We've got three rental firms asking for a machine that bends and straightens a patient's knee after surgery, on its own, for hours a day, in a hospital bed or at home. I'd like us to build one, about 300 a year. They won't pay much over €2,500, so it has to leave here for around €1,000 in parts and labour. We're a small medical equipment maker with a metal workshop and a sewing bench. Tooling for the whole thing has to stay under €20,000, and there are only a few of us to assemble it.

It should take the knee from straight to 120 degrees and back, for patients from 1.2 to 2.0 m tall, left or right leg, with a leg of up to 25 kg. One pass from end to end should take no more than a minute and a half. The foot has to be held, and be settable from 30 degrees toes up to 30 degrees toes down. The staff adjust everything by hand, without tools. It lies on the mattress beside the other leg, so 450 mm wide at most, with a base no longer than 1 m, and one nurse has to carry it: 14 kg at most.

It runs on 230 V, 30 W, with the ordinary detachable cord that hospitals have (C13 connector), and has to pass IEC 60601-1. The patient must be able to stop it at any moment, and the leg must not drop if the power goes. A stiff knee must not be forced. Expect sheets, hair, fingers and spilt fluids around it, and disinfectant wipes after every patient. Whatever touches the skin wears out first, so the rental people want to change it themselves.

---

**What the leg asks of the drive**

A 25 kg leg weighs 245 N. The obvious place for a motor is the knee hinge. With the whole weight at the knee of a leg 850 mm long, held at both ends, that hinge must give 245 × 0.85 / 4 = 52 N m. That means a large reducer beside the patient's knee, on one side only, or two of them kept in step. At €1,000 I want one small motor, and I want it in the base.

So I push the lower end of the leg frame along the bed instead. Two struts run from fixed pins near the hip to the calf frame, and the calf frame's far end rides on a carriage in a rail. Moving the carriage toward the hip folds the knee upward. With the struts at 314 mm, full extension lays them at 18° and the line from strut joint to carriage pin at 7°. With all the weight on the strut joint, the carriage must push 245 / (tan 18° + tan 7°) = about 550 N. By about 30° of bend the same sum gives 240 N. The frame adds a few kilograms to both.

A 12 V worm gear motor, nominally 100 rpm, is rated at 0.65 N m. On a trapezoidal screw of 5 mm lead, at 35% efficiency, it would push 2π × 0.65 × 0.35 / 0.005 = 290 N, which isn't enough. A 12 mm ball screw of the same lead, at 90%, gives about 730 N. A ball screw runs backward under load, but the worm doesn't, so the leg stays up when the power fails and I need no brake.

The electronics limit the push to 370 N, and allow 1,050 N only from full extension to 30°, where the leg has to be lifted. If the leg resists, the motor's current tells the controller to reverse. A matched pair of angular contact bearings, good for 1.45 kN, takes the thrust at the hip end. The bearing at the motor end floats.

**A thigh that turns about a hip I can't reach**

The strut pins sit 32 mm above the bed, while a patient's hip joint lies at something like 90 mm. If the thigh lay on the struts, it would rub along them at every stroke. Instead the thigh frame hangs on the knee hinges, and two short links tie it to the struts. The loop's sides are 108, 108, 110 and 100 mm, nearly a parallelogram, so the thigh frame stays within about 15° of the struts and turns about a point nearer the real hip.

The frame has a tube on each side, 296 mm apart, which leaves 250 mm between the knee drums and suits either leg. The tubes are 20 × 1.8 mm steel, sawn, coped and TIG welded in fixtures. That is our own trade and needs no moulds or dies. The yoke that reaches down to the carriage, the braces and the links are S355. The rods and the pivot pins are stainless.

The struts telescope over 110 mm, for thighs of 290 to 480 mm, in twelve holes 10 mm apart. A stop screw in a slot keeps 82 mm of the 16 mm rod in the tube at the longest setting. The calf rods are clamped at any length by a soft-tipped knob and carry a scale.

For the foot I first thought of a friction clamp. But 250 N at the ball of the foot, 180 mm from the ankle pivot, is 45 N m, or 1,730 N at the 13 mm radius of each of two stubs. A hand-tightened M6 screw holds a few hundred newtons by friction. So the ankle knobs have hardened 4 mm points that lock in three holes, at 30° toes up, upright and 30° toes down.

**A slot that sheets and fluids can't use**

The rail is our own 6063 extrusion, 132 × 50 mm and 658 mm long. One die gives the guide channels, the floor for the bearing blocks and closed chambers for the cables. Bought linear guides on a plate would need a housing around them as well, and every machine would pay for both.

The carriage is a bent stainless saddle on four acetal sliders, 115 mm apart. The yoke pin stands 42 mm above the screw, so the peak push tips the carriage with 1,050 × 42 / 115 = 380 N on each pair of sliders. With 250 N of weight on the pin as well, the pair nearer the foot carries about 680 N, still under 2 MPa. The nut sits in a block that floats on two trunnions, so it feels thrust and no tipping.

Only a 5 mm fin comes out of the rail, through an 8 mm slot. Two TPU lips close the slot and fold up as the fin passes. What still gets in drains through holes in the rail's floor. The lips are bonded by the foot alone and peel out from above.

The covers are large and we need 300 of each. Injection moulds for them would eat the tooling budget, so they are vacuum formed from ABS, 2 mm thick with 4° of draft, with turned posts cemented in for the screws. The hand control is different. It is only 200 × 98 mm and needs fine bosses and windows, so its two shells get small moulds.

**Electricity and the patient**

Mains stays in one wing of the motor end, behind a metal partition, with fuses in both line and neutral and a potted medical supply. Everything beyond it is 12 V or less. The motor's peak of 1.6 A and the boards take about 20 W.

A potentiometer in the far knee hinge ends each stroke. Behind it come a switch at −12° in the same hinge, a limit switch at each end of the rail, and steel stop pins at −15° and 125°. The red button on the hand control cuts the motor's supply and its control inputs without the software. The knee's cord runs through the thigh tube and a coil to a plug on the base, so the hip cover lifts off with no lead on it.

**Putting it together**

The screw, carriage, bearings and limit switches are built up on the bench and slid into the rail as one unit. The rail is then screwed to the two base plates, and motor, lips and covers follow. Then the struts go on their hip pins and the leg frame drops on: one pin at the carriage, two at the struts, then the links, then the foot. Slings and boot close with hook-and-loop, a buckle and pockets, so the rental firm can change them.

**Check against the brief**

- 25 kg leg: to be load tested. At full extension 550 N plus the frame and friction stand against 730 N rated and 1,050 N at the peak, and past 30° 240 N plus the frame and friction against the 370 N limit.
- Straight to 120°: missed at the bending end. The hinge runs from −10° to 120°, but I estimate that the leg itself reaches only 104 to 114°, because the thigh loop keeps its size while the struts change length. For the longest leg the carriage must run some 115 mm nearer the hip, which would turn this hinge to about 146°, but the braces under calf and thigh meet at 127°. So the thigh loop, braces, stops, hip cover and rail have to be worked out again, and the pass gets longer. The controller shows the leg's angle, worked out from the strut setting that the staff key in.
- 1.2 to 2.0 m: met at the tall end, where the shin takes 378 × 2.0 / 1.33 = 568 mm and the rods' last mark gives 569 mm. The smallest need a pad. Knee to sole is 378 mm with the rods shut, which suits a patient of about 1.33 m, and the yoke's weld and the clamp behind it keep me from shortening the calf tubes. At 1.2 m the shin takes 378 × 1.2 / 1.33 = 341 mm, 37 mm less. So a 40 mm pad of firm foam, covered like the sole, comes with the machine and lies in the boot under the foot. The model doesn't show it yet.
- Pass in 90 s: to be timed. The whole 502 mm at 6.7 mm/s, the speed at rated force, takes 75 s. The 115 mm of further travel makes that 92 s. Past 30° the 370 N limit keeps the motor to half its rated load, and about 7.5 mm/s there, midway to the 8.3 mm/s of 100 rpm, would bring the pass to some 83 s. But the controller slows the carriage near full extension.
- Foot, 30° each way: met, in three settings, the two ends and upright. Holes 20° apart would give a fourth but leave only 0.4 mm of steel between them at the surface and none at their bottoms, and 15° apart they would lie 3.4 mm from each other and run together.
- Either leg, no tools: met, with 125 mm of room either side of the middle and a hand knob for every length and for the foot's angle.
- Slings and boot changed by the rental firm: met, with no screws to undo. Disinfectant wipes: missed as it stands, since the straps and edge bindings are fabric. Woven fabric holds soil that a wipe can't reach, so these need coated webbing and tape, or a fresh set for each patient.
- Width 450 mm: met, about 396 mm over the calf knobs. Base 1 m: 877 mm now, but up to 992 mm with 115 mm more rail, to be checked once that is laid out.
- 14 kg: estimated at 11 to 13 kg, to be weighed.
- Hours a day: not shown. Motor, sliders and lips need an endurance run under the full leg, and the rental firms must say how many years it should last.
- 230 V, 30 W and the C13 cord: met, since 20 W at 12 V stays under 30 W from the mains with any supply over 67% efficient. IEC 60601-1: to be tested. At home IEC 60601-1-11 applies too and rules out class I, which our earthed base makes this. The mains wiring must become double insulated, with the earth only a functional one.
- Stop at any moment, no drop, sheets, hair and fluids: provided for, to be tested.
- Stiff knee: missed as it stands. From mid-stroke to full bend 370 N may still mean 80 to 150 N m at the knee, which in a long leg lies up to 0.4 m off the line from hip to ankle, and 1,050 N just short of 30° even more, so the reversal threshold matters. It must follow the knee angle and the leg's weight, under a torque that surgeons have to set; tests must show whether that takes a load cell.
- €1,000 and €20,000: not costed. One motor, formed covers, welded tube and injection moulds for the hand control alone serve them. Parts and tools have to be quoted, and the hours counted for a few people building 300 a year.

Two weak spots stay open. The strut stop screws have only 1.8 mm of tube wall to thread into, and need a welded-in boss. The coiled cord lies loose beside the machine, where it can snag, and needs a clip on the base.

**Pinched fingers, and a knee bent too far**

At full extension the struts pass within a finger's width of the hip cover, and the links within 3 mm of the strut knobs. So keeping fingers safe is missed. It takes a flexible guard on each side that closes both gaps at every strut setting, yet lets the staff reach the knobs. Its shape has to be worked out together with the new thigh loop.

The prescribed angle rests on one potentiometer. A second one in the near hinge must stop the drive when the two disagree. But that hinge floats 1.5 mm each way, so the sensor's shaft has to slide in its disc without play. Its lead has to cross to the far side, and needs more cores in the knee's cord and a larger plug, since all five contacts are taken.

The model that follows has neither the guards nor the second potentiometer yet, nor the full bend, the torque limit, the double-insulated mains wiring and the wipeable straps that the check above still calls for. All of them hold up its release.

design.py (build123d, millimetres) builds the pieces and their assembly, and ends with product, the parts list, where each made piece names the folder of its shop programs. Its other words: bodies: what moves as one, the first standing still; joins: how the copies of a body hold; joints: a tree, each at 0 in the pose drawn; after: joints that move first; holds_by: the pair that keeps a setting, or hand, or load; stops: copies that meet at the end of a range; loops: pins that close a linkage; couples: gears, screws, belts and cables; cables: drawn only; order: each copy with the way it comes from, and how far; show: about six seconds of the product at work; comes_out: pulls right out; bends: pressed aside as the other moves; in_place: wound, tied or threaded where it sits; carries: the load of its use; yearly: how many are made in a year; spec: the ratings, loads, sizes and flows of such a product; drives: what moves each axis; tools: tool points with their payload; unit: two parts of one bought reducer or screw. Part 1 of 4:

FILE: design.py
"""Knee continuous passive motion machine: a ball screw moves a carriage, which folds a leg frame."""
import functools
import math

from build123d import *


SIDES = (-1, 1)
X, Y, Z = Vector(1, 0, 0), Vector(0, 1, 0), Vector(0, 0, 1)
CUT, KEEP = Mode.SUBTRACT, Mode.INTERSECT
PITCH = {1.6: 0.35, 2: 0.4, 3: 0.5, 4: 0.7, 5: 0.8, 6: 1.0, 7: 0.75}
CLEAR = {2: 2.4, 3: 3.4, 4: 4.5, 5: 5.5, 6: 6.6}
LEAD_IN, EDGE = 0.5, 0.3

# ---------------------------------------------------------------- linkage
HIP_Z = 32  # hip pins, at x = 0
KNEE_X, KNEE_Z = 156, 237
CALF_Y, STRUT_Y = 148, 130  # planes of the side tubes and of the struts
LUG_U, LUG_V = 104, -28  # strut pin, along and below the calf tube, from the knee
YOKE_U, YOKE_V = 480, -160  # carriage pin, likewise
ANKLE_U, FOOT_PITCH = 450, 0
STRUT_PIN, THIGH_PIN, LINK_SPAN = 108, 100, 110  # sides of the thigh loop
LUG_X, LUG_Z = KNEE_X + LUG_U, KNEE_Z + LUG_V
PIN_X, PIN_Z = KNEE_X + YOKE_U, KNEE_Z + YOKE_V
STRUT_ANGLE = math.degrees(math.atan2(LUG_Z - HIP_Z, LUG_X))
STRUT_SET = math.hypot(LUG_X, LUG_Z - HIP_Z)
STRUT_SETTINGS = (-30, 80)  # first and last hole of the struts, for thighs of 290 to 480: patients of 1.2 to 2 m
TRAVEL = (-365, 137)  # at every setting it takes the knee hinge from 120 to -10 degrees
EXTENDED = 59  # the carriage at -10 degrees, with the struts as drawn

# ---------------------------------------------------------------- rail
RAIL_X0, RAIL_X1, RAIL_Z0, RAIL_Z1 = 110, 768, 15, 65
RAIL_W, RAIL_R, RAIL_WALL = 132, 22, 2.4
SLOT_X, SLOT_W, LIP_SEAT_W, LIP_H, LIP_GAP, LIP_X0, LIP_X1 = 126, 8, 33, 3, 0.2, 120, 800
LIP_T, LIP_FREE, LIP_FOOT = 0.8, 12, 4  # section of a lip
STRIP_Y, STRIP_W, STRIP_T = 29, 24, 0.4
CHANNEL_W, GUIDE_W, GUIDE_H, PAD_W, PAD_T, FLOOR_T = 72, 56, 18, 52, 5, 3  # inside of the section
FLOOR_Z = RAIL_Z0 + FLOOR_T
SPACER_XS, SPACER_L, SPACER_W, SPACER_SCREW_Y = (140, 190, 676, 722), 80, 16, 31
DRAIN_XS, DRAIN_D, RAIL_EARTH_X, RAIL_EARTH_Z = (230, 430, 630), 6, 758, 40

# ---------------------------------------------------------------- drive
SCREW_Z, SCREW_D, SCREW_LEAD, JOURNAL_D, DRIVE_END_D = 35, 12, 5, 8, 6
BEARING_D, BEARING_W, INNER_RING_D = 22, 7, 12.5  # 608 and 708
BLOCK_L, BLOCK_W, BLOCK_H, BLOCK_LIP, BLOCK_HOLE, BLOCK_SCREW_Y = 18, 42, 32, 4.1, 18, 15
HIP_BLOCK_X, MOTOR_BLOCK_X = 130, 733  # faces toward the carriage
SCREW_X0, SCREW_X1 = HIP_BLOCK_X - BLOCK_LIP, MOTOR_BLOCK_X + 7  # shoulders of the ball thread
FIXED_JOURNAL_L, FREE_JOURNAL_L, DRIVE_END_L = 25, 10, 10
RETAINER_T, RETAINER_H = 3, 26
NUT_D, NUT_L, NUT_FLANGE_D, NUT_FLANGE_T, NUT_FLAT, NUT_PCD = 24, 30, 40, 10, 30, 32
NUT_BLOCK_L, NUT_BLOCK_W, NUT_BLOCK_H, NUT_BLOCK_R = 14, 44.5, 32, 5
TRUNNION_D, TRUNNION_SEAT, TRUNNION_L, TRUNNION_SLOT = 8, 7.97, 14, (11, 8.2)
CARRIAGE_W, CARRIAGE_T, CARRIAGE_TOP, CARRIAGE_BACK = 52, 3, 20, 106  # from the nut's flange, on the screw's axis
CARRIAGE_ROOF, CARRIAGE_LEGS, CARRIAGE_LEG_Z, TAIL_L, TAIL_YS = (-34, 64), (-49, 104), (-11, 9), 3.5, (-16, -6)
SLIDER_XS, SLIDER_L, SLIDER_T, SLIDER_PLAY, SLIDER_PITCH, SLIDER_SEAT = (-30, 85), 30, 9.6, 0.6, 16, 5
BLADE_T, BLADE_EYE_R, BLADE_HEEL, BLADE_SHOULDER, BLADE_TAB, TAB_PLAY = 5, 8.5, -31, (14, 25), (5, 25), 0.2
BLADE_THROAT, BLADE_BLEND, PROW_X, PROW_ZS, PROW_BEVEL, PROW_LAND = 88, 30, 120, (28, 36), 20, 1
COUPLING_D, COUPLING_L, HUB_L = 20, 23, 7
MOTOR_X, MOTOR_BOSS_D, BRACKET_T, BRACKET_Y0, BRACKET_Y1, BRACKET_FOOT, BRACKET_TOP = 780, 13, 3, -28, 44, 27, 61.5
MOTOR_HOLES = [(y, z) for y in (-13, 35) for z in (-15, 15)]
BRACKET_HOLES = [(MOTOR_X - 19, y) for y in (-12, 11, 34)]
SWITCH_Y, SWITCH_PITCH, SWITCH_BACK, SWITCH_T = 13.5, 9.5, 15, 6.4

# ---------------------------------------------------------------- covers and base plates
FOOT_H, PLATE_T = 5, 4
PLATE_Z = FOOT_H + PLATE_T
RIM_Z, COVER_WALL, COVER_DRAFT, COVER_R, DECK_Z = 4, 2, 4, 7, 68
HIP_PLAN = [(22, 0, 70), (-8, 56, 40), (-56, 68, 16), (-56, 110, 16), (178, 114, 22), (211, 90, 15), (211, 67, 15), (141, 67, 4)]  # x, y, corner radius
HIP_RIDGE = [(-70, 62), (-10, 77), (60, 84), (130, 83), (175, 79), (225, 72)]  # x, height
HIP_DECK_Y, HIP_DECK_SLOPE, HIP_RIDGE_Y, HIP_THROAT_X = 36, 1.5, 92, 131
WING_PLAN = [(16, 150, 14), (58, 176, 14), (150, 170, 130), (205, 92, 14)]
WING_Z, WING_BLEND = 29, 8
MOTOR_PLAN = [(655, 74, 20), (637, 104, 20), (637, 182, 18), (821, 182, 18)]
MOTOR_WING_Z, MOTOR_HUMP_Y, MOTOR_WING_Y = 51, 66, 112
NOTCH_W, NOTCH_X, NOTCH_R = 38, 792, 14
INLET_Y, PANEL_Z, ROCKER_Y, SOCKET_Y, SNAP_PLAY = -131, 27, 151, 121, 0.05
INLET_CUT, INLET_R, ROCKER_HOLE, SOCKET_HOLE = (27.5, 20), 2, 20, 12.2  # IEC 60320 C14, 20 mm rocker, GX12
SENSOR_PORT, SENSOR_PORT_D = (210, 82, 22), 11
SOCKET_BRACKET_X, SOCKET_BRACKET_W, SOCKET_BRACKET_T, SOCKET_BRACKET_FOOT, SENSOR_SOCKET_D = 196, 16, 2, 28, 8
SOCKET_BRACKET_HOLES = [(SOCKET_BRACKET_X - x, SENSOR_PORT[1]) for x in (10, 22)]
POST_D, POST_PILOT, POST_DEEP = 12, 2.8, 14
HIP_POSTS = [(x, s * y) for x, y in ((56, 150), (140, 136)) for s in SIDES]
MOTOR_POSTS = [(x, s * 162) for x in (700, 800) for s in SIDES]
HIP_FEET = [(x, s * y) for x, y in ((92, 152), (-34, 88)) for s in SIDES]
MOTOR_FEET = [(x, s * 164) for x in (668, 778) for s in SIDES]
HIP_BRACKET_Y, HIP_BRACKET_W, HIP_BRACKET_T, HIP_BRACKET_FOOT = 116, 28, 4, 48
HIP_PAD_L, HIP_PAD_W = 46, 33
HIP_BRACKET_HOLES = [(x, s * y) for s in SIDES for y in (77, 95) for x in (-15, 15)]
SUPPLY_X, SUPPLY_Y, SUPPLY_L, SUPPLY_W, SUPPLY_BASE = 748, -101, 91, 39.5, 4.5
SUPPLY_HOLES = [(a * 41, b * 15) for a in SIDES for b in SIDES]
BOARD_X, BOARD_Y, BOARD_L, BOARD_W, BOARD_T, BOARD_LIFT = 730, 114, 80, 70, 1.6, 10
BOARD_HOLES = [(a * (BOARD_L / 2 - 4.5), b * (BOARD_W / 2 - 4.5)) for a in SIDES for b in SIDES]
STANDOFFS = [(BOARD_X + x, BOARD_Y + y) for x, y in BOARD_HOLES] + [(SUPPLY_X + x, SUPPLY_Y + y) for x, y in SUPPLY_HOLES]
FUSES_AT, EARTH_STUDS, CORD_CLIP_AT, MAINS_TIE_AT = [(722, -130), (722, -149)], [(730, -167), (795, -44)], (768, -139.5), (692, INLET_Y, 38)
PARTITION_XS, PARTITION_Y, PARTITION_T, PARTITION_TOP, PARTITION_FOOT, PARTITION_R = (657.5, 817.5), -75, 1.5, 63, 18, 6
PARTITION_HOLES, GROMMET_X, GROMMET_Z, GROMMET_HOLE = [(x, PARTITION_Y + 10) for x in (690, 790)], 804, 25, 12
VENTS, VENT_L, VENT_W, VENT_STEP = [(SUPPLY_X, SUPPLY_Y), (BOARD_X, BOARD_Y), (760, -43), (760, 60)], 26, 4, 9  # the last two drain the rail's end

# ---------------------------------------------------------------- frame
TUBE_D, TUBE_WALL, ROD_D, ROD_WALL = 20, 1.8, 16, 2.5
TUBE_R = TUBE_D / 2
CALF_END, THIGH_END, STRUT_END = 335, 120, 209
CALF_KNOB_U, CALF_KNOB_LEAN, STRUT_KNOB_S = 311, 37, 193
COLLAR_D, COLLAR_L, COLLAR_LAP = 22.6, 15, 11
BOSS_D, BOSS_FOOT, BOSS_TOP = 10, 8.4, 20
DRUM_D, DRUM_BORE, DRUM_WEB, OUTER_DRUM_L, INNER_DRUM_L, DRUM_GAP = 42, 36, 5, 13, 20, 1
KNEE_PIN_D, KNEE_BUSH_D, KNEE_HEAD_D, KNEE_HEAD_T, KNEE_PIN_TIP = 12, 14, 16, 2, 3.3
KNEE_FLOAT = 1.5  # the far hinge locates the thigh frame; the near one floats so far each way
STOP_R, STOP_D, STOP_SEAT, STOP_L, STOP_PLAY, STOP_SLOT_AT, KNEE_STOPS = 13, 5, 4.97, 18, 1, 170, (-15, 125)
KNEE_SWITCH_AT, KNEE_SWITCH_R, KNEE_SWITCH_PITCH, KNEE_SWITCH_T = -51, 13.5, 6.5, 5.8  # the far stop pin opens it at -12 degrees
SWITCH_PLATE_T, SWITCH_PLATE_ARC, SWITCH_LOCK_AT, SWITCH_SETTING = 2.5, (-84, 68), 45, 12
CAP_RIM, CAP_DOME, CAP_SKIRT, LID_T = 1.5, 6, 4.5, 2
PRY_W, PRY_H, PRY_R = 6, 1, 21.5
O_RING_D, O_RING_CORD, O_RING_Z, GROOVE_D, GROOVE_W = 33, 1.5, -2, 33.6, 2
SENSOR_DISC_D, SENSOR_DISC_Z, SENSOR_DISC_T, SENSOR_HOLE_R, SENSOR_HOLES = 30, 10, 1, 12, 12
BRACE_W, BRACE_T, BRACE_END, CALF_BRACE_DIP = 30, 4, 155, 62
THIGH_BRACE_W, THIGH_BRACE_T, THIGH_BRACE_R, THIGH_BRACE_DIP, THIGH_BRACE_AT = 10, 6, 14, 29.5, 106
EAR_T, EAR_W, EAR_GAP = 3, 20, 22.6
EYE_D, EYE_L, PIN_D, BUSH_D = 22, 20, 8, 10
LUG_PIN_L = EAR_GAP + 2 * EAR_T
WASHER_D, WASHER_T = 19, 2
YOKE_ROOT, YOKE_ANGLE, YOKE_LEG, YOKE_DEPTH, YOKE_BAR, YOKE_BEND_R, YOKE_START = 288, 38, 88, 232, 44, 40, 4
YOKE_GAP, YOKE_EAR_R = BLADE_T + 3, 8
STUD_D, STUD_SHOULDER_D, STUD_SHOULDER = 10, 15, 4
LINK_T, LINK_W, LINK_STRAIGHT, LINK_R, LINK_JOGGLE_AT, LINK_HOLE = 3, 20, 32, 80, 20, 11
STUD_TOP = TUBE_R + STUD_SHOULDER + LINK_T + WASHER_T + 0.3
ANKLE_BOSS_D, ANKLE_BOSS_L, ANKLE_ROD_AT = 37, 35, 24
STUB_D, STUB_L, STUB_BORE, STUB_BORE_L, STUB_WELD, ROD_SEAT = 26, 30, 16, 26, 2, 14.5
HIP_BOSS_D, HIP_BOSS_L, HIP_PIN_D, HIP_PIN_IN, HIP_ROD_SEAT = 28, 22, 12, 18, 8
CALF_ROD_L, STRUT_ROD_L = 250, 260
DOG_D, DOG_L, DOG_HOLE = 4, 2, 4.1  # the points of the strut and ankle knobs, and the holes that they lock in
STRUT_STOP_S, STRUT_STOP_D, STRUT_SLOT_W, STRUT_OVERRUN = 135, 4, 4.4, 0.5  # a screw in the tube runs in a slot of the rod
TICKS, TICK_STEP, TICK_FIRST, TICK_W, TICK_DEEP = 18, 10, 25, 1, 0.3

# ---------------------------------------------------------------- foot and pads
FOOT_BRACKET_T, FOOT_ARM_Y, FOOT_WEB_A, FOOT_WEB_TOP, FOOT_ARM_R = 2.5, 123.5, 33, 60, 21
FOOT_SETTINGS, FOOT_STEP = (-30, 30), 30  # the foot is set in steps, from toes up to toes down; 0 is upright
FOOT_MIDDLE, FOOT_SWING = sum(FOOT_SETTINGS) / 2, FOOT_SETTINGS[1] - FOOT_SETTINGS[0]
ANKLE_PIN_R, ANKLE_PIN_D, ANKLE_PIN_SEAT, ANKLE_PIN_L, ANKLE_PIN_IN = 15.8, 3, 2.97, 16, 12.5
SOLE_T0, SOLE_T1, SOLE_W, SOLE_R = -42, 246, 130, 44
FOOT_PLATE_T, FOAM_T, SKIN_T, POCKET_L, BINDING_W, BINDING_T = 3, 8, 1.5, 62, 9, 1
HEEL_POCKET_L, PLATE_BAND = 20, (62, 112)
FOOT_SCREWS = [(t, y) for t in (-4, 42) for y in (-36, 36)]
BOOT_HALF_W, BOOT_H, BOOT_T, BOOT_HEEL, HEEL_L, HEEL_R, HEEL_LEAN = 53, 90, 3, -30, 37, 35, 20
INSTEP_H, INSTEP_R, INSTEP_SLOPE = 105, 41, 30
FLAP_EDGE = [(141, BOOT_HALF_W, 0, 0), (120, 0.5, 52, 22), (54, 0.5, BOOT_H, 10), (32, 41, BOOT_H, 40), (-24, BOOT_HALF_W, BOOT_H, 0)]  # along the sole, out, up, corner radius
WEB_W, WEB_T, WEB_AT, WEB_TAIL, BUCKLE_AT, BUCKLE_LEAN = 25, 1.5, 70, (48, 77), (-63, 43), 22
TAIL_FOLD, TAIL_FOLD_R, TAIL_HANG, D_RING_DEEP = 150, 6, 60, 11
BUCKLE_L, BUCKLE_W, BUCKLE_T, BUCKLE_BAR = 50, 32, 7, 4
SLING_T, FACING_T, CALF_SAG, CALF_SAG_R, THIGH_SAG, THIGH_SAG_R = 3, 1, 50, 110, 24, 200
CALF_SLING, THIGH_SLING, THIGH_FLAP, KNEE_RELIEF, KNEE_RELIEF_SIDE, LUG_WINDOW = (27, 290), (27, 90), 150, 44, 68, 40
FLAP_AT, FLAP_R, TAPE_W, TAPE_T, LONG_TAPE, SHORT_TAPE = 19, 6, 30, 1.5, 160, 26  # hook-and-loop closure under the slings
STRAP_U, STRAP_W, SHIN_V, SHIN_R = 199, 50, 8, 54
BINDING_ARC, WINDOW_CROWN, WINDOW_ARCH_R = (240, 85), 112, 14  # round the sleeves

# ---------------------------------------------------------------- pendant
PENDANT_AT, HANK_AT, HANK_R = (-70, 475), (-160, 400), 72
PENDANT_PLAN = [(0, 33, 12), (112, 33, 30), (134, 49, 20), (200, 49, 12)]
PENDANT_SPLIT, PENDANT_H, SHELL_WALL, SHELL_DRAFT, SHELL_R = 18, 30, 2, 2, 4
SHELL_SCREWS = [(x, s * y) for x, y in ((12, 21), (188, 36)) for s in SIDES]
LCD_X, LCD_Z, LCD_WINDOW = 160, 22, (25, 72)
LCD_HOLES = [(LCD_X + a * 15.5, b * 37.5) for a in SIDES for b in SIDES]
KEYPAD_X, KEYPAD_L, KEYPAD_W, STOP_X, STOP_HOLE = 88, 76, 40, 30, 16.2
PANEL_BOARD_X, PANEL_BOARD_L, PANEL_BOARD_W, PANEL_BOARD_Z = 94, 84, 52, 11
PANEL_BOARD_HOLES = [(a * (PANEL_BOARD_L / 2 - 4.5), b * (PANEL_BOARD_W / 2 - 4.5)) for a in SIDES for b in SIDES]
PENDANT_CORD_HOLE = 8


# ================================================================ shared features
def sin(angle):
    return math.sin(math.radians(angle))


def cos(angle):
    return math.cos(math.radians(angle))


def tan(angle):
    return math.tan(math.radians(angle))


def way(angle):
    return Vector(cos(angle), sin(angle))


def rising(angle):
    return Vector(cos(angle), 0, sin(angle))


def bearing_of(v):
    return math.degrees(math.atan2(v.Y, v.X))


def on(origin, z_dir, x_dir=None):
    """The place with that origin and those axes."""
    return Location(Plane(origin, x_dir=x_dir or (Y if abs(Vector(z_dir).X) > 0.9 else X), z_dir=z_dir))


def pitched(x, z, angle):
    """A place in the middle plane whose x axis rises by angle."""
    return Pos(x, 0, z) * Rot(0, -angle, 0)


def disc(d, z0, z1, mode=Mode.ADD, at=Location()):
    add(at * Solid.make_cylinder(d / 2, z1 - z0, Plane.XY.offset(z0)), mode=mode)


def brick(xs, ys, zs, mode=Mode.ADD):
    add(Solid.make_box(*(abs(b - a) for a, b in (xs, ys, zs)), Plane((min(xs), min(ys), min(zs)))), mode=mode)


def both(width):
    return -width / 2, width / 2


def rims(part, *circles):
    """The round edges about the z axis with these diameters and heights."""
    return [e for e in part.edges().filter_by(GeomType.CIRCLE) for d, z in circles if abs(2 * e.radius - d) < 1e-3 and (e.arc_center - Z * z).length < 1e-3]


def tapped(at, along, size, deep, through=False):
    return dict(at=Vector(at), along=Vector(along), d=round(size - PITCH[size], 2), depth=deep + (2 if through else 3) * PITCH[size], tap=size, tap_depth=deep)


def plain(at, along, d, deep):
    return dict(at=Vector(at), along=Vector(along), d=d, depth=deep)


def reamed(at, along, d, deep):
    return dict(plain(at, along, d, deep), reamed=True)


def drill(holes):
    for hole in holes:
        mouth = Location(Plane(hole["at"], z_dir=hole["along"]))
        disc(hole["d"], 0, hole["depth"], CUT, mouth)
        if "tap" in hole:
            disc(hole["tap"], 0, hole["tap_depth"], CUT, mouth)
        if "countersink" in hole:
            add(mouth * Solid.make_cone(hole["countersink"] / 2, 0, hole["countersink"] / 2), mode=CUT)


def drill_points(holes):
    for hole in holes:
        add(Solid.make_cone(hole["d"] / 2, 0, 0.3 * hole["d"], Plane(hole["at"], z_dir=hole["along"]).offset(hole["depth"])), mode=CUT)


def groove(d, root, z, width):
    disc(d + 1, z, z + width, CUT)
    disc(root, z, z + width)


def circlip_groove(z):
    """For a DIN 471 circlip, size 12."""
    groove(12, 11.5, z, 1.1)


def folded(points, inner, t):
    """Section of a sheet whose middle runs through the corner points: start, heading, (straight, bend, radius) steps, thickness."""
    legs = [Vector(b) - Vector(a) for a, b in zip(points, points[1:])]
    bends = [(bearing_of(b) - bearing_of(a) + 180) % 360 - 180 for a, b in zip(legs, legs[1:])] + [0]
    radius = inner + t / 2
    backs = [0] + [radius * tan(abs(bend) / 2) for bend in bends]
    return points[0], bearing_of(legs[0]), [(leg.length - backs[k] - backs[k + 1], bends[k], radius) for k, leg in enumerate(legs)], t


def wrapped(circles, t):
    """Section of a band drawn taut round circles (x, y, radius; negative for clockwise, 0 for its ends)."""
    runs = []
    for a, b in zip(circles, circles[1:]):
        span = Vector(b[:2]) - Vector(a[:2])
        straight = math.sqrt(span.length ** 2 - (b[2] - a[2]) ** 2)
        runs.append((straight, bearing_of(span) - math.degrees(math.atan2(b[2] - a[2], straight))))
    steps = [(a[0], (b[1] - a[1]) % math.copysign(360, c[2]), abs(c[2])) for a, b, c in zip(runs, runs[1:], circles[1:])]
    return circles[0][:2], runs[0][1], steps + [(runs[-1][0], 0, 0)], t


def surface_line(start, heading, steps, side):
    """The lines and arcs of a section, so far to the left of its middle."""
    at, edges = Vector(start), []
    for straight, bend, radius in steps:
        left, end = way(heading + 90), at + way(heading) * straight
        edges.append(Edge.make_line(at + left * side, end + left * side))
        at = end
        if bend:
            reach = math.copysign(radius, bend)
            centre = at + left * reach
            edges.append(Edge.make_three_point_arc(*(centre - way(heading + 90 + bend * f) * (reach - side) for f in (0, 0.5, 1))))
            heading += bend
            at = centre - way(heading + 90) * reach
    return edges


def band(start, heading, steps, t):
    """The face of a folded or wrapped section."""
    right, left = (surface_line(start, heading, steps, side) for side in both(t))
    return Face(Wire.combine([Edge.make_line(right[0] @ 0, left[0] @ 0), *right, *left, Edge.make_line(right[-1] @ 1, left[-1] @ 1)])[0])


def strip(section, plane, start, end):
    """A folded or wrapped section, extruded across its plane."""
    extrude(plane.offset(start) * band(*section), end - start, dir=plane.z_dir)


def tailored(section, plane, room):
    """What lies in the room of a soft sheet on that section, with its edges cut square."""
    start, heading, steps, t = section
    skin = [Face.extrude(plane.offset(-200) * edge, plane.z_dir * 400) for edge in surface_line(start, heading, steps, t / 2)]
    add(Solid.thicken(Shell((Shell(skin) & room).faces()), -t))


def lying_on(section, side, t):
    """The section of a tape that lies on the left (1) or the right (-1) of another."""
    start, heading, steps, under = section
    off = side * (under + t) / 2
    return tuple(Vector(start) + way(heading + 90) * off)[:2], heading, [(straight, bend, bend and radius - off * math.copysign(1, bend)) for straight, bend, radius in steps], t


def plan(half, inset=0.0):
    """A symmetric outline from the corners (x, y, radius) of its +y half, drawn inset."""
    corners = [(x, -y, r) for x, y, r in half] + [c for c in half[::-1] if c[1]]
    arcs = []
    for before, corner, after in zip(corners[-1:] + corners, corners, corners[1:] + corners[:1]):
        a, b = bearing_of(Vector(corner[:2]) - Vector(before[:2])), bearing_of(Vector(after[:2]) - Vector(corner[:2]))
        bend = (b - a + 180) % 360 - 180
        reach = math.copysign(corner[2], bend)
        centre = Vector(corner[:2]) - way(a) * reach * tan(bend / 2) + way(a + 90) * reach
        arcs.append([centre - way(a + 90 + bend * f) * (reach - inset) for f in (0, 0.5, 1)])
    return Face(Wire([e for a, b in zip(arcs, arcs[1:] + arcs[:1]) for e in (Edge.make_three_point_arc(*a), Edge.make_line(a[2], b[0]))]))


def drafted(half, inset, z0, z1, draft, datum):
    """Walls on that outline, which lean in on both sides of the datum height."""
    return Solid.make_loft([Pos(0, 0, z) * plan(half, inset + abs(z - datum) * tan(draft)).outer_wire() for z in (z0, z1)], ruled=True)


def ease(value, start, end):
    f = min(max((abs(value) - start) / (end - start), 0), 1)
    return f * f * (3 - 2 * f)


def roof_section(x, height, half_width, inset):
    """The section at x under a roof line z = height(y), drawn inset."""
    points = []
    for y in range(-half_width, half_width + 1, 8):
        slope = height(y + 0.5) - height(y - 0.5)
        points.append(Vector(x, y, height(y)) + Vector(0, slope, -1).normalized() * inset)
    feet = [points[-1], Vector(x, half_width, 0), Vector(x, -half_width, 0), points[0]]
    return Wire([Edge.make_spline(points, parameters=list(range(len(points)))), *(Edge.make_line(a, b) for a, b in zip(feet, feet[1:]))])


def eaves(part):
    return [e for e in part.edges() if min((e @ 0).Z, (e @ 1).Z) > RIM_Z + 10]


# ================================================================ base
RAIL_HOLES = [tapped((x, s * SPACER_SCREW_Y, RAIL_Z0), Z, 4, PAD_T + 2, True) for x in SPACER_XS for s in SIDES]
BLOCK_SCREWS = [(x, s * BLOCK_SCREW_Y) for x in (HIP_BLOCK_X - BLOCK_L / 2, MOTOR_BLOCK_X + BLOCK_L / 2) for s in SIDES]
RAIL_HOLES += [plain((x, y, RAIL_Z0), Z, CLEAR[6], FLOOR_T + 1) for x, y in BLOCK_SCREWS]
RAIL_HOLES += [plain((RAIL_EARTH_X, -RAIL_W / 2, RAIL_EARTH_Z), Y, CLEAR[4], RAIL_WALL + 1)]
RAIL_HOLES += [plain((x, 0, RAIL_Z0), Z, DRAIN_D, FLOOR_T + 1) for x in DRAIN_XS]


def rail_section():
    middle, high = (RAIL_Z0 + RAIL_Z1) / 2, RAIL_Z1 - RAIL_Z0
    with BuildSketch() as section:
        with Locations((0, middle)):
            RectangleRounded(RAIL_W, high, RAIL_R)
            RectangleRounded(RAIL_W - 2 * RAIL_WALL, high - 2 * RAIL_WALL, RAIL_R - RAIL_WALL, mode=CUT)
            with GridLocations(CHANNEL_W + RAIL_WALL, 0, 2, 1):  # webs that close the cable chambers
                Rectangle(RAIL_WALL, high - 1)
        with Locations((0, SCREW_Z)), GridLocations((CHANNEL_W + GUIDE_W) / 2, GUIDE_H + RAIL_WALL, 2, 2):  # guide ribs
            Rectangle((CHANNEL_W - GUIDE_W) / 2, RAIL_WALL)
        with Locations((0, RAIL_Z0 + PAD_T / 2)), GridLocations((CHANNEL_W + PAD_W) / 2, 0, 2, 1):  # pads for the screws
            Rectangle((CHANNEL_W - PAD_W) / 2, PAD_T)
        with Locations((0, RAIL_Z0 + FLOOR_T / 2)):  # floor under the bearing blocks
            Rectangle(CHANNEL_W, FLOOR_T)
        with Locations((0, RAIL_Z1)):  # seat of the lips
            Rectangle(LIP_SEAT_W + 2 * RAIL_WALL, LIP_H + RAIL_WALL, align=(Align.CENTER, Align.MAX))
            Rectangle(LIP_SEAT_W, 2 * LIP_H, mode=CUT)
        fillet(section.vertices().filter_by(lambda v: abs(v.X) < RAIL_W / 2 - RAIL_R - 1), 0.4)
    return section.face()


def make_rail():
    with BuildPart() as rail:
        extrude(Plane.YZ.offset(RAIL_X0) * rail_section(), RAIL_X1 - RAIL_X0, dir=X)
        with BuildSketch(Plane.XY.offset(RAIL_Z1)):  # slot for the carriage's fin, open at the motor end
            SlotCenterPoint((RAIL_X1, 0), (SLOT_X, 0), SLOT_W)
        extrude(amount=-LIP_H - RAIL_WALL, mode=CUT)
        drill(RAIL_HOLES)
    return rail.part


LIP_SECTION = [(LIP_FREE, 0), (LIP_FREE + LIP_FOOT, 0), (LIP_FREE + LIP_FOOT, LIP_H), (LIP_FREE, LIP_H), (LIP_FREE, LIP_T), (LIP_GAP / 2, LIP_H), (LIP_GAP / 2, LIP_H - LIP_T)]


def make_slot_lip():
    """The two thin blades meet in a ridge over the slot, and fold up as the fin passes. Only the foot is bonded; a worn lip peels out from above."""
    with BuildPart() as lip:
        with BuildSketch(Plane.YZ):
            Polygon(*LIP_SECTION, align=None)
        extrude(amount=(LIP_X1 - LIP_X0) / 2, both=True)
    return lip.part


def make_lip_strip():
    """Bonded to the rail, beside the seat of the lips."""
    with BuildPart() as lip_strip:
        brick((LIP_X0, RAIL_X1), both(STRIP_W), (0, STRIP_T))
    return lip_strip.part


SPACER_HOLES = [plain((0, s * SPACER_SCREW_Y, 0), Z, CLEAR[4], RAIL_Z0 - PLATE_Z + 1) for s in SIDES]


def make_rail_spacer():
    with BuildPart() as spacer:
        brick(both(SPACER_W), both(SPACER_L), (0, RAIL_Z0 - PLATE_Z))
        drill(SPACER_HOLES)
    return spacer.part


@functools.cache
def hip_form(inset):
    """The hip cover's skin: two ridges with a hollow between them, and a low wing to each side."""
    rows = [(x, ridge, DECK_Z + (x - RAIL_X0) * tan(HIP_DECK_SLOPE)) for x, ridge in HIP_RIDGE]
    roof = [roof_section(x, lambda y: deck + (ridge - deck) * ease(y, HIP_DECK_Y, HIP_RIDGE_Y), 128, inset) for x, ridge, deck in rows]
    with BuildPart() as wings:
        add(drafted(WING_PLAN, inset, RIM_Z, WING_Z - inset, COVER_DRAFT, RIM_Z))
        fillet(eaves(wings), COVER_R - inset)
    with BuildPart() as form:
        add(drafted(HIP_PLAN, inset, RIM_Z, 95, COVER_DRAFT, RIM_Z))
        add(Solid.make_loft(roof), mode=KEEP)
        fillet(eaves(form), COVER_R - inset)
        add(wings.part)
        fillet([e for e in form.edges(Select.NEW) if (e @ 0.5).Z > RIM_Z + 1], WING_BLEND + inset)
    return form.part


RAIL_GAP = 0.6
THROAT_W, ARCH_Z, ARCH_R = RAIL_W + 2 * RAIL_GAP, RAIL_Z1 + RAIL_GAP, RAIL_R + RAIL_GAP
PIN_NOTCH_W, PIN_NOTCH_Z, PIN_NOTCH_R = HIP_BRACKET_W + 1, HIP_Z + 9, 10
SENSOR_PORT_HOLE = [plain(Vector(SENSOR_PORT) + X, -X, SENSOR_PORT_D, 7)]


def make_hip_cover():
    with BuildPart() as cover:
        add(hip_form(0))
        add(hip_form(COVER_WALL), mode=CUT)
        with BuildSketch(Plane.YZ.offset(HIP_THROAT_X)):  # throat for the rail
            RectangleRounded(THROAT_W, 2 * ARCH_Z, ARCH_R)
        extrude(amount=100, mode=CUT)
        with BuildSketch(*[Plane.XZ.offset(s * HIP_PIN_Y) for s in SIDES]):  # notches for the hip pins and their brackets
            RectangleRounded(PIN_NOTCH_W, 2 * PIN_NOTCH_Z, PIN_NOTCH_R)
        extrude(amount=12, both=True, mode=CUT)
        drill(SENSOR_PORT_HOLE)
    return cover.part


@functools.cache
def motor_form(inset):
    """The motor cover's skin: a hump over the rail that runs out into two flat wings."""
    roof = roof_section(600, lambda y: DECK_Z + (MOTOR_WING_Z - DECK_Z) * ease(y, MOTOR_HUMP_Y, MOTOR_WING_Y), 200, inset)
    with BuildPart() as form:
        add(drafted(MOTOR_PLAN, inset, RIM_Z, 80, COVER_DRAFT, RIM_Z))
        extrude(Face(roof), 250, dir=X, mode=KEEP)
        fillet(eaves(form), COVER_R - inset)
    return form.part


def panel(y):
    """A place on the outside of the motor cover's front wall; z points out of it, y up."""
    return on((MOTOR_PLAN[1][0] + (PANEL_Z - RIM_Z) * tan(COVER_DRAFT), y, PANEL_Z), (-cos(COVER_DRAFT), 0, sin(COVER_DRAFT)), -Y)


def make_motor_cover():
    with BuildPart() as cover:
        add(motor_form(0))
        add(motor_form(COVER_WALL), mode=CUT)
        with BuildSketch(Plane.YZ.offset(MOTOR_PLAN[0][0] - 5)):  # arch for the rail
            RectangleRounded(THROAT_W, 2 * ARCH_Z, ARCH_R)
        extrude(amount=20, mode=CUT)
        with BuildSketch(Plane.XY.offset(RAIL_Z1 - 5)):  # the slot runs on into the cover
            with Locations((NOTCH_X, 0)):
                RectangleRounded(200, NOTCH_W, NOTCH_R, align=(Align.MAX, Align.CENTER))
        extrude(amount=20, mode=CUT)
        with BuildSketch(Plane(panel(INLET_Y))):
            RectangleRounded(*INLET_CUT, INLET_R)
        extrude(amount=4, both=True, mode=CUT)
        disc(ROCKER_HOLE, -4, 4, CUT, panel(ROCKER_Y))
        disc(SOCKET_HOLE, -4, 4, CUT, panel(SOCKET_Y))
    return cover.part


def cover_post(roof_z):
    with BuildPart() as post:
        disc(POST_D, 0, roof_z - COVER_WALL - PLATE_Z)
        disc(POST_PILOT, 0, POST_DEEP, CUT)
        chamfer(rims(post, (POST_D, 0)), LEAD_IN)
    return post.part


def make_hip_post():
    return cover_post(WING_Z)


def make_motor_post():
    return cover_post(MOTOR_WING_Z)


def holes(points, d):
    with Locations(*points):
        Circle(d / 2, mode=CUT)


PLATE_INSET, CLINCH_HOLE, STANDOFF_HOLE, ACCESS_HOLE = 3, 5.4, 4.2, 11.5


def make_hip_plate():
    with BuildPart() as plate:
        with BuildSketch():
            add(plan(HIP_PLAN, PLATE_INSET))
            add(plan(WING_PLAN, PLATE_INSET))
            holes([(x, s * SPACER_SCREW_Y) for x in SPACER_XS[:2] for s in SIDES] + HIP_BRACKET_HOLES + HIP_POSTS, CLEAR[4])
            holes(SOCKET_BRACKET_HOLES, CLEAR[3])
            holes(BLOCK_SCREWS[:2], ACCESS_HOLE)
            holes(HIP_FEET, CLINCH_HOLE)
        extrude(amount=PLATE_T)
    return plate.part


def make_motor_plate():
    with BuildPart() as plate:
        with BuildSketch():
            add(plan(MOTOR_PLAN, PLATE_INSET))
            holes([(x, s * SPACER_SCREW_Y) for x in SPACER_XS[2:] for s in SIDES] + MOTOR_POSTS + PARTITION_HOLES + [CORD_CLIP_AT], CLEAR[4])
            holes(BLOCK_SCREWS[2:], ACCESS_HOLE)
            holes(MOTOR_FEET, CLINCH_HOLE)
            holes(BRACKET_HOLES + FUSES_AT, CLEAR[3])
            holes(STANDOFFS, STANDOFF_HOLE)
            holes(EARTH_STUDS, 4)
            with Locations(*VENTS), GridLocations(VENT_STEP, 0, 6, 1):
                SlotOverall(VENT_L, VENT_W, rotation=90, mode=CUT)
        extrude(amount=PLATE_T)
    return plate.part


def l_section(toe, wall, top, t):
    """An angle that stands on a base plate, with the inside of its upright at wall."""
    middle = wall + math.copysign(t / 2, wall - toe)
    return folded([(toe, PLATE_Z + t / 2), (middle, PLATE_Z + t / 2), (middle, top)], t, t)


PARTITION = l_section(PARTITION_Y + PARTITION_FOOT, PARTITION_Y, PARTITION_TOP + 1, PARTITION_T)


def make_partition():
    """It walls the mains bay off from the rail, from what runs or reaches in there, and from the 12 V side."""
    lean = (PARTITION_TOP - PLATE_Z) * tan(COVER_DRAFT)
    (x0, x1), heel = PARTITION_XS, PLATE_Z + 3 * PARTITION_T
    with BuildPart() as partition:
        strip(PARTITION, Plane.YZ, x0 - 1, x1 + 1)
        with BuildSketch(Plane.XZ) as side:
            Polygon((x0, 0), (x1, 0), (x1, heel), (x1 - lean, PARTITION_TOP), (x0 + lean, PARTITION_TOP), (x0, heel), align=None)
            fillet(side.vertices().group_by(Axis.Y)[-1], PARTITION_R)
            holes([(GROMMET_X, GROMMET_Z)], GROMMET_HOLE)
        extrude(amount=RAIL_W, mode=KEEP)
        drill([plain((x, y, PLATE_Z), Z, CLINCH_HOLE, PARTITION_T) for x, y in PARTITION_HOLES])
    return partition.part


SOCKET_BRACKET = l_section(SOCKET_BRACKET_X - SOCKET_BRACKET_FOOT, SOCKET_BRACKET_X, SENSOR_PORT[2] + SOCKET_BRACKET_W / 2, SOCKET_BRACKET_T)
SOCKET_BRACKET_TAPS = [tapped((x, y, PLATE_Z), Z, 3, SOCKET_BRACKET_T + 2, True) for x, y in SOCKET_BRACKET_HOLES]
SENSOR_SOCKET = on((SOCKET_BRACKET_X, *SENSOR_PORT[1:]), X)


def make_socket_bracket():
    """It carries the knee cord's socket, so that the hip cover lifts off with no lead on it."""
    with BuildPart() as bracket:
        strip(SOCKET_BRACKET, Plane.XZ, *(w - SENSOR_PORT[1] for w in both(SOCKET_BRACKET_W)))
        disc(SENSOR_SOCKET_D + 0.2, 0, SOCKET_BRACKET_T, CUT, SENSOR_SOCKET)
        drill(SOCKET_BRACKET_TAPS)
    return bracket.part


def u_section(half_width, floor, top, t, inner):
    """A U with these outside sizes."""
    y, z = half_width - t / 2, floor + math.copysign(t / 2, top - floor)
    return folded([(-y, top), (-y, z), (y, z), (y, top)], inner, t)


HIP_BRACKET = folded([(HIP_BRACKET_Y - HIP_BRACKET_FOOT, PLATE_Z + HIP_BRACKET_T / 2), (HIP_BRACKET_Y - HIP_BRACKET_T / 2, PLATE_Z + HIP_BRACKET_T / 2),
                      (HIP_BRACKET_Y - HIP_BRACKET_T / 2, HIP_Z + HIP_BRACKET_W / 2 + 1)], 5, HIP_BRACKET_T)
HIP_BRACKET_TAPS = [tapped((x, y, PLATE_Z), Z, 4, HIP_BRACKET_T + 2, True) for x, y in HIP_BRACKET_HOLES if y > 0]


def make_hip_bracket():
    with BuildPart() as bracket:
        strip(HIP_BRACKET, Plane.YZ, *both(HIP_BRACKET_W + 2))
        with BuildSketch(Plane.XZ):
            SlotCenterToCenter(2 * HIP_Z, HIP_BRACKET_W, rotation=90)
            holes([(0, HIP_Z)], KNEE_BUSH_D)
        extrude(amount=HIP_BRACKET_Y + 1, both=True, mode=KEEP)
        brick(both(HIP_PAD_L), [HIP_BRACKET_Y - HIP_BRACKET_FOOT + y for y in (0, HIP_PAD_W)], (PLATE_Z, PLATE_Z + HIP_BRACKET_T))
        drill(HIP_BRACKET_TAPS)
    return bracket.part


HIP_BOSS_Y = STRUT_Y - HIP_BOSS_L / 2
HIP_PIN_Y = HIP_BRACKET_Y - 5.2
HIP_PIN_L, HIP_CLIP_AT = HIP_BOSS_Y + HIP_PIN_IN - HIP_PIN_Y, HIP_BRACKET_Y + 1.1 - HIP_PIN_Y
HIP_NECK_D, HIP_NECK_W = 10, 6


def make_hip_pin():
    with BuildPart() as pin:
        disc(KNEE_HEAD_D, -KNEE_HEAD_T, 0)
        disc(HIP_PIN_D, 0, HIP_PIN_L)
        chamfer(rims(pin, (HIP_PIN_D, HIP_PIN_L), (KNEE_HEAD_D, -KNEE_HEAD_T)), LEAD_IN)
        circlip_groove(HIP_CLIP_AT)  # its circlip keeps the pin in the bracket while the strut is pushed on
        groove(HIP_PIN_D, HIP_NECK_D, STRUT_Y - HIP_PIN_Y - HIP_NECK_W / 2, HIP_NECK_W)  # the set screw finds this neck however the pin is turned
    return pin.part


# ================================================================ drive
BLOCK_UNDER = SCREW_Z - FLOOR_Z
BLOCK_FACE_TAPS = [tapped((s * BLOCK_SCREW_Y, 0, BLOCK_L), -Z, 4, 9) for s in SIDES]
BLOCK_SIDE_TAPS = [tapped((s * BLOCK_SCREW_Y, -BLOCK_UNDER, BLOCK_L / 2), Y, 6, 9) for s in SIDES]
BLOCK_SIDE_TAPS += [tapped((s * SWITCH_Y + x, BLOCK_H - BLOCK_UNDER, SWITCH_BACK), -Y, 2, 4.5) for x in both(SWITCH_PITCH) for s in SIDES]


def make_bearing_block():
    with BuildPart() as block:
        brick(both(BLOCK_W), (-BLOCK_UNDER, BLOCK_H - BLOCK_UNDER), (0, BLOCK_L))
        disc(BLOCK_HOLE, 0, BLOCK_L, CUT)
        disc(BEARING_D, BLOCK_LIP, BLOCK_L, CUT)  # seat of the 708 pair, or of the 608
        chamfer(rims(block, (BEARING_D, BLOCK_L)), LEAD_IN)
        drill(BLOCK_FACE_TAPS + BLOCK_SIDE_TAPS)
    return block.part


def make_bearing_retainer():
    with BuildPart() as retainer:
        with BuildSketch():
            RectangleRounded(BLOCK_W, RETAINER_H, 4)
            Circle(BLOCK_HOLE / 2, mode=CUT)
            holes([(s * BLOCK_SCREW_Y, 0) for s in SIDES], CLEAR[4])
        extrude(amount=RETAINER_T)
    return retainer.part


NUT_SCREWS = [way(angle) * NUT_PCD / 2 for angle in (45, 135, 225, 315)]
NUT_SEAT_D = NUT_D + 0.05
NUT_BLOCK_TAPS = [tapped(p + Z * NUT_BLOCK_L, -Z, 4, 8) for p in NUT_SCREWS]
TRUNNION_HOLES = [reamed((s * NUT_BLOCK_W / 2, 0, NUT_BLOCK_L / 2), -X * s, TRUNNION_SEAT, (NUT_BLOCK_W - NUT_D) / 2 + 3) for s in SIDES]


def make_nut_block():
    """It floats in the carriage on two trunnions, so that the ball nut bears thrust alone."""
    with BuildPart() as block:
        with BuildSketch():
            RectangleRounded(NUT_BLOCK_W, NUT_BLOCK_H, NUT_BLOCK_R)
            Circle(NUT_SEAT_D / 2, mode=CUT)
        extrude(amount=NUT_BLOCK_L)
        chamfer(rims(block, (NUT_SEAT_D, NUT_BLOCK_L)), LEAD_IN)
        drill(NUT_BLOCK_TAPS + TRUNNION_HOLES)
    return block.part


CARRIAGE_SECTION = u_section(CARRIAGE_W / 2, CARRIAGE_TOP, CARRIAGE_LEG_Z[0] - 1, CARRIAGE_T, 4)
SLIDER_SCREWS = [(x + step, s) for s in SIDES for x in SLIDER_XS for step in both(SLIDER_PITCH)]
CARRIAGE_TAPS = [tapped((x, s * CARRIAGE_W / 2, 0), -Y * s, 4, CARRIAGE_T + 2, True) for x, s in SLIDER_SCREWS]


def make_carriage():
    """A saddle over the screw. Its legs pass beside the bearing blocks, and so set the sliders far apart."""
    (x0, x1), (r0, r1), (low, high) = CARRIAGE_LEGS, CARRIAGE_ROOF, CARRIAGE_LEG_Z
    with BuildPart() as carriage:
        strip(CARRIAGE_SECTION, Plane.YZ, x0 - 1, x1 + 1)
        with BuildSketch(Plane.XZ) as side:
            Polygon((x0, low), (x1, low), (x1, high), (r1, high), (r1, CARRIAGE_TOP + 5), (r0, CARRIAGE_TOP + 5), (r0, high), (x0, high), align=None)
            fillet(side.vertices(), 3)
            with Locations((-NUT_BLOCK_L / 2, 0)):
                SlotOverall(*TRUNNION_SLOT, rotation=90, mode=CUT)
        extrude(amount=CARRIAGE_W, both=True, mode=KEEP)
        roof = (CARRIAGE_TOP - CARRIAGE_T, CARRIAGE_TOP)
        brick((r0 - TAIL_L, r1 + TAIL_L), TAIL_YS, roof)  # the two tails press the tips of the limit switches' leaves, beside their cases
        brick([x + play for x, play in zip(BLADE_TAB, both(TAB_PLAY))], both(BLADE_T + TAB_PLAY), roof, CUT)  # for the fin's tab
        drill(CARRIAGE_TAPS)
    return carriage.part


SLIDER_H, SLIDER_SINK_D = GUIDE_H - SLIDER_PLAY, 8.5


def make_slider():
    with BuildPart() as slider:
        with BuildSketch():
            RectangleRounded(SLIDER_L, SLIDER_H, 2)
        extrude(amount=SLIDER_T)
        with Locations(*[(x, 0, SLIDER_T) for x in both(SLIDER_PITCH)]):
            CounterBoreHole(CLEAR[4] / 2, SLIDER_SINK_D / 2, SLIDER_T - SLIDER_SEAT)
    return slider.part


BLADE_EYE = Vector(CARRIAGE_BACK, PIN_Z - SCREW_Z)


def make_blade():
    """Toward the hip its ramp lifts the lips from below; toward the foot its wedge-shaped prow parts them."""
    brow, neck = (tuple(BLADE_EYE + way(angle) * (BLADE_EYE_R - 0.1))[:2] for angle in (30, 140))
    throat = (BLADE_THROAT, PROW_ZS[0])
    with BuildPart() as blade:
        with BuildSketch() as side:
            Polygon((BLADE_HEEL, CARRIAGE_TOP), (CARRIAGE_ROOF[1], CARRIAGE_TOP), throat, *((PROW_X, z) for z in PROW_ZS), brow, neck, BLADE_SHOULDER, (BLADE_HEEL, BLADE_SHOULDER[1]), align=None)
            fillet([side.vertices().sort_by_distance(corner)[0] for corner in (throat, BLADE_SHOULDER)], BLADE_BLEND)
            with Locations(BLADE_EYE):
                Circle(BLADE_EYE_R)
                Circle(BUSH_D / 2, mode=CUT)
        extrude(amount=BLADE_T)
        for s in SIDES:
            split(bisect_by=Plane((PROW_X, 0, (BLADE_T + s * PROW_LAND) / 2), z_dir=-rising(s * (90 - PROW_BEVEL))))
        brick(BLADE_TAB, (CARRIAGE_TOP - CARRIAGE_T, CARRIAGE_TOP), (0, BLADE_T))
    return blade.part


MOTOR_BRACKET = folded([(MOTOR_X - BRACKET_FOOT, PLATE_Z + BRACKET_T / 2), (MOTOR_X - BRACKET_T / 2, PLATE_Z + BRACKET_T / 2),
                        (MOTOR_X - BRACKET_T / 2, BRACKET_TOP - BRACKET_T / 2), (LIP_X1, BRACKET_TOP - BRACKET_T / 2)], 3, BRACKET_T)
MOTOR_BRACKET_HOLES = [tapped((x, y, PLATE_Z), Z, 3, BRACKET_T + 2, True) for x, y in BRACKET_HOLES]

MOTOR_BRACKET_HOLES += [plain((MOTOR_X, y, SCREW_Z + z), -X, CLEAR[4], BRACKET_T + 1) for y, z in MOTOR_HOLES]
MOTOR_BRACKET_HOLES += [reamed((MOTOR_X, 0, SCREW_Z), -X, MOTOR_BOSS_D, BRACKET_T + 2)]  # pilot for the gearbox's boss


def make_motor_bracket():
    """Its top flange carries the ends of the lips, and keeps fingers out of the notch."""
    with BuildPart() as bracket:
        strip(MOTOR_BRACKET, Plane.XZ, -BRACKET_Y1, -BRACKET_Y0)
        drill(MOTOR_BRACKET_HOLES)
    return bracket.part


def bare_board(length, width, points):
    with BuildPart() as board:
        with BuildSketch():
            RectangleRounded(length, width, 2)
            holes(points, 3.2)
        extrude(amount=BOARD_T)
    return board.part


def make_main_board():
    return bare_board(BOARD_L, BOARD_W, BOARD_HOLES)


# ================================================================ frame
ALONG_X, ALONG_Y = on((0, 0, 0), X), on((0, 0, 0), Y)
COPE_START, COPE_RELIEF = 17, 0.8


def tube(start, end, d=TUBE_D, wall=TUBE_WALL):
    disc(d, start, end, at=ALONG_X)
    disc(d - 2 * wall, start, end, CUT, ALONG_X)


def knee_cope(side):
    """The tube's end fits the drum on that side of it, and clears the other."""
    disc(DRUM_D, *both(TUBE_D + 2), CUT, ALONG_Y)
    disc(DRUM_D + 2 * COPE_RELIEF, -DRUM_GAP / 2, TUBE_D, CUT, on((0, 0, 0), -Y * side))


def calf_knob_way(side):
    return Vector(0, side * cos(CALF_KNOB_LEAN), sin(CALF_KNOB_LEAN))


def wall_hole(x, out, d, radius=TUBE_R):
    return plain(X * x + out * radius, -out, d, 5)


def calf_holes(side):
    return [wall_hole(CALF_KNOB_U, calf_knob_way(side), BOSS_D)]


def calf_tube(side):
    with BuildPart() as calf:
        tube(COPE_START, CALF_END)
        knee_cope(side)
        drill(calf_holes(side))
    return calf.part


def make_near_calf_tube():
    return calf_tube(-1)


def make_far_calf_tube():
    return calf_tube(1)


THIGH_HOLES = [wall_hole(THIGH_PIN, Y, STUD_D)]


def make_thigh_tube():
    with BuildPart() as thigh:
        tube(COPE_START, THIGH_END)
        knee_cope(-1)
        drill(THIGH_HOLES)
    return thigh.part


STRUT_START = 6
STRUT_HOLES = [wall_hole(STRUT_PIN, Y, STUD_D), wall_hole(STRUT_KNOB_S, Y, BOSS_D), tapped((STRUT_STOP_S, -TUBE_R, 0), Y, STRUT_STOP_D, TUBE_WALL + 2, True)]


def make_strut_tube():
    with BuildPart() as strut:
        tube(STRUT_START, STRUT_END)
        disc(EYE_D, *both(TUBE_D + 2), CUT, ALONG_Y)
        drill(STRUT_HOLES)
    return strut.part


def make_strut_eye():
    with BuildPart() as eye:
        disc(EYE_D, *both(EYE_L))
        disc(BUSH_D, *both(EYE_L), CUT)
        chamfer(eye.edges().filter_by(GeomType.CIRCLE), EDGE)
    return eye.part


YOKE_CORNERS = [(YOKE_START, -CALF_Y), (YOKE_LEG, -CALF_Y), (YOKE_DEPTH, -YOKE_BAR), (YOKE_DEPTH, YOKE_BAR), (YOKE_LEG, CALF_Y), (YOKE_START, CALF_Y)]


def make_yoke():
    with BuildPart() as yoke:
        with BuildLine():
            FilletPolyline(*YOKE_CORNERS, radius=YOKE_BEND_R)
        with BuildSketch(Plane(YOKE_CORNERS[0], x_dir=Z, z_dir=X)):
            Circle(TUBE_R)
            Circle(TUBE_R - TUBE_WALL, mode=CUT)
        sweep()
        for s in SIDES:  # coped to the calf tubes
            disc(TUBE_D, -20, 50, CUT, on((0, s * CALF_Y, 0), (cos(YOKE_ANGLE), 0, sin(YOKE_ANGLE)), Y))
    return yoke.part


BAR_FROM_PIN = (YOKE_ROOT + YOKE_DEPTH * cos(YOKE_ANGLE) - YOKE_U, -YOKE_DEPTH * sin(YOKE_ANGLE) - YOKE_V)
EAR_HOLE = PIN_D + 0.03


def make_yoke_ear():
    reach = math.hypot(*BAR_FROM_PIN)
    with BuildPart() as ear:
        with BuildSketch():
            Circle(YOKE_EAR_R)
            Rectangle(reach, 2 * YOKE_EAR_R, align=(Align.MIN, Align.CENTER))
            holes([(reach, 0)], TUBE_D)
            Circle(EAR_HOLE / 2, mode=CUT)
        extrude(amount=EAR_T)
    return ear.part


PIN_SHANK = PIN_D - 0.04
YOKE_GRIP = YOKE_GAP + 2 * EAR_T + 0.3


def make_yoke_pin():
    with BuildPart() as pin:
        disc(12, -2, 0)
        disc(PIN_SHANK, 0, YOKE_GRIP + 3)
        chamfer(rims(pin, (12, -2), (PIN_SHANK, YOKE_GRIP + 3)), LEAD_IN)
        clip_groove(YOKE_GRIP)
    return pin.part


def make_lug_ear():
    with BuildPart() as ear:
        with BuildSketch():
            Circle(EAR_W / 2)
            Rectangle(-LUG_V - TUBE_R - BRACE_T, EAR_W, align=(Align.MIN, Align.CENTER))
            Circle(EAR_HOLE / 2, mode=CUT)
        extrude(amount=EAR_T)
    return ear.part


LUG_GRIP, LUG_PIN_TAP = LUG_PIN_L + 0.3, tapped((0, 0, 0), Z, 5, 10)


def clip_groove(z):
    """For a DIN 6799 clip, size 6."""
    groove(PIN_D, 6, z, 0.8)


def make_lug_pin():
    with BuildPart() as pin:
        disc(PIN_SHANK, 0, LUG_GRIP + 3)
        chamfer(pin.edges().filter_by(GeomType.CIRCLE), EDGE)
        clip_groove(LUG_GRIP)
        drill([LUG_PIN_TAP])
    return pin.part


def brace_section(t, radius, dip, shoulder, floor):
    top = -TUBE_R - t / 2
    return folded([(-BRACE_END, top), (-shoulder, top), (-floor, -dip), (floor, -dip), (shoulder, top), (BRACE_END, top)], radius, t)


CALF_BRACE = brace_section(BRACE_T, BRACE_T + 1, CALF_BRACE_DIP, 110, 48)
THIGH_BRACE = brace_section(THIGH_BRACE_T, THIGH_BRACE_R, THIGH_BRACE_DIP, 90, 30)


def make_calf_brace():
    with BuildPart() as brace:
        strip(CALF_BRACE, Plane.YZ, *both(BRACE_W))
    return brace.part


def make_thigh_brace():
    with BuildPart() as brace:
        strip(THIGH_BRACE, Plane.YZ, *both(THIGH_BRACE_W))
    return brace.part


def make_knob_boss():
    with BuildPart() as boss:
        disc(BOSS_D, BOSS_FOOT, BOSS_TOP)
        chamfer(boss.edges().filter_by(GeomType.CIRCLE), EDGE)
        disc(6, BOSS_FOOT, BOSS_TOP, CUT)
    return boss.part


STUD_JOURNAL = PIN_D - 0.1


def make_pivot_stud():
    with BuildPart() as stud:
        disc(STUD_D, BOSS_FOOT, TUBE_R)
        disc(STUD_SHOULDER_D, TUBE_R, TUBE_R + STUD_SHOULDER)
        disc(STUD_JOURNAL, TUBE_R + STUD_SHOULDER, STUD_TOP)
        chamfer(rims(stud, (STUD_D, BOSS_FOOT), (STUD_JOURNAL, STUD_TOP)), EDGE)
        disc(5, BOSS_FOOT, STUD_TOP, CUT)
    return stud.part


def drum(length, bore):
    """A cup with its web on z = 0, the seam of the hinge."""
    disc(DRUM_D, 0, length)
    disc(DRUM_BORE, DRUM_WEB, length, CUT)
    disc(bore, 0, length, CUT)


def arc_slot(middle, arc, radius, width, mode):
    SlotArc(Edge.make_three_point_arc(*(way(middle + arc * f) * radius for f in (-0.5, 0, 0.5))), width, mode=mode)


def stop_slot(middle, swing, radius, pin, mode):
    """The slot in which a stop pin swings through that angle."""
    arc_slot(middle, swing - math.degrees(STOP_PLAY / radius), radius, pin + STOP_PLAY, mode)


OUTER_DRUM_HOLES = [reamed((STOP_R, 0, 0), Z, STOP_SEAT, DRUM_WEB + 2), tapped((-SENSOR_HOLE_R, 0, 0), Z, 3, DRUM_WEB + 2, True)]
DRUM_CABLE_Z, DRUM_CABLE_D, DRUM_CABLE_L = 4.5, 5, 10
INNER_DRUM_HOLES = [tapped(way(SWITCH_LOCK_AT) * STOP_R, Z, 3, DRUM_WEB + 2, True), plain((DRUM_D / 2, 0, DRUM_CABLE_Z), -X, DRUM_CABLE_D, DRUM_CABLE_L)]


def make_outer_drum():
    with BuildPart() as outer:
        drum(OUTER_DRUM_L, KNEE_BUSH_D)
        chamfer(rims(outer, (DRUM_D, 0), (KNEE_BUSH_D, 0), (KNEE_BUSH_D, DRUM_WEB), (DRUM_BORE, OUTER_DRUM_L)), LEAD_IN)
        drill(OUTER_DRUM_HOLES)
    return outer.part


def make_inner_drum():
    with BuildPart() as inner:
        drum(INNER_DRUM_L, KNEE_PIN_D)
        chamfer(rims(inner, (DRUM_D, 0), (KNEE_PIN_D, DRUM_WEB), (DRUM_BORE, INNER_DRUM_L)), LEAD_IN)
        with BuildSketch():
            stop_slot(STOP_SLOT_AT, KNEE_STOPS[1] - KNEE_STOPS[0], STOP_R, STOP_D, Mode.ADD)
        extrude(amount=DRUM_WEB, dir=Z, mode=CUT)
        drill(INNER_DRUM_HOLES)
        drill_points(INNER_DRUM_HOLES[1:])
    return inner.part


KNEE_CLIPS_AT = [2 * DRUM_WEB + DRUM_GAP + play for play in (2 * KNEE_FLOAT, 0.2)]
SENSOR_THREAD, SENSOR_THREAD_L = 7, 9  # M7 x 0.75 for the potentiometer's bush
KNEE_PRESS, KNEE_RUN, SENSOR_WAY = KNEE_PIN_D + 0.05, KNEE_PIN_D - 0.04, SENSOR_THREAD - PITCH[SENSOR_THREAD]
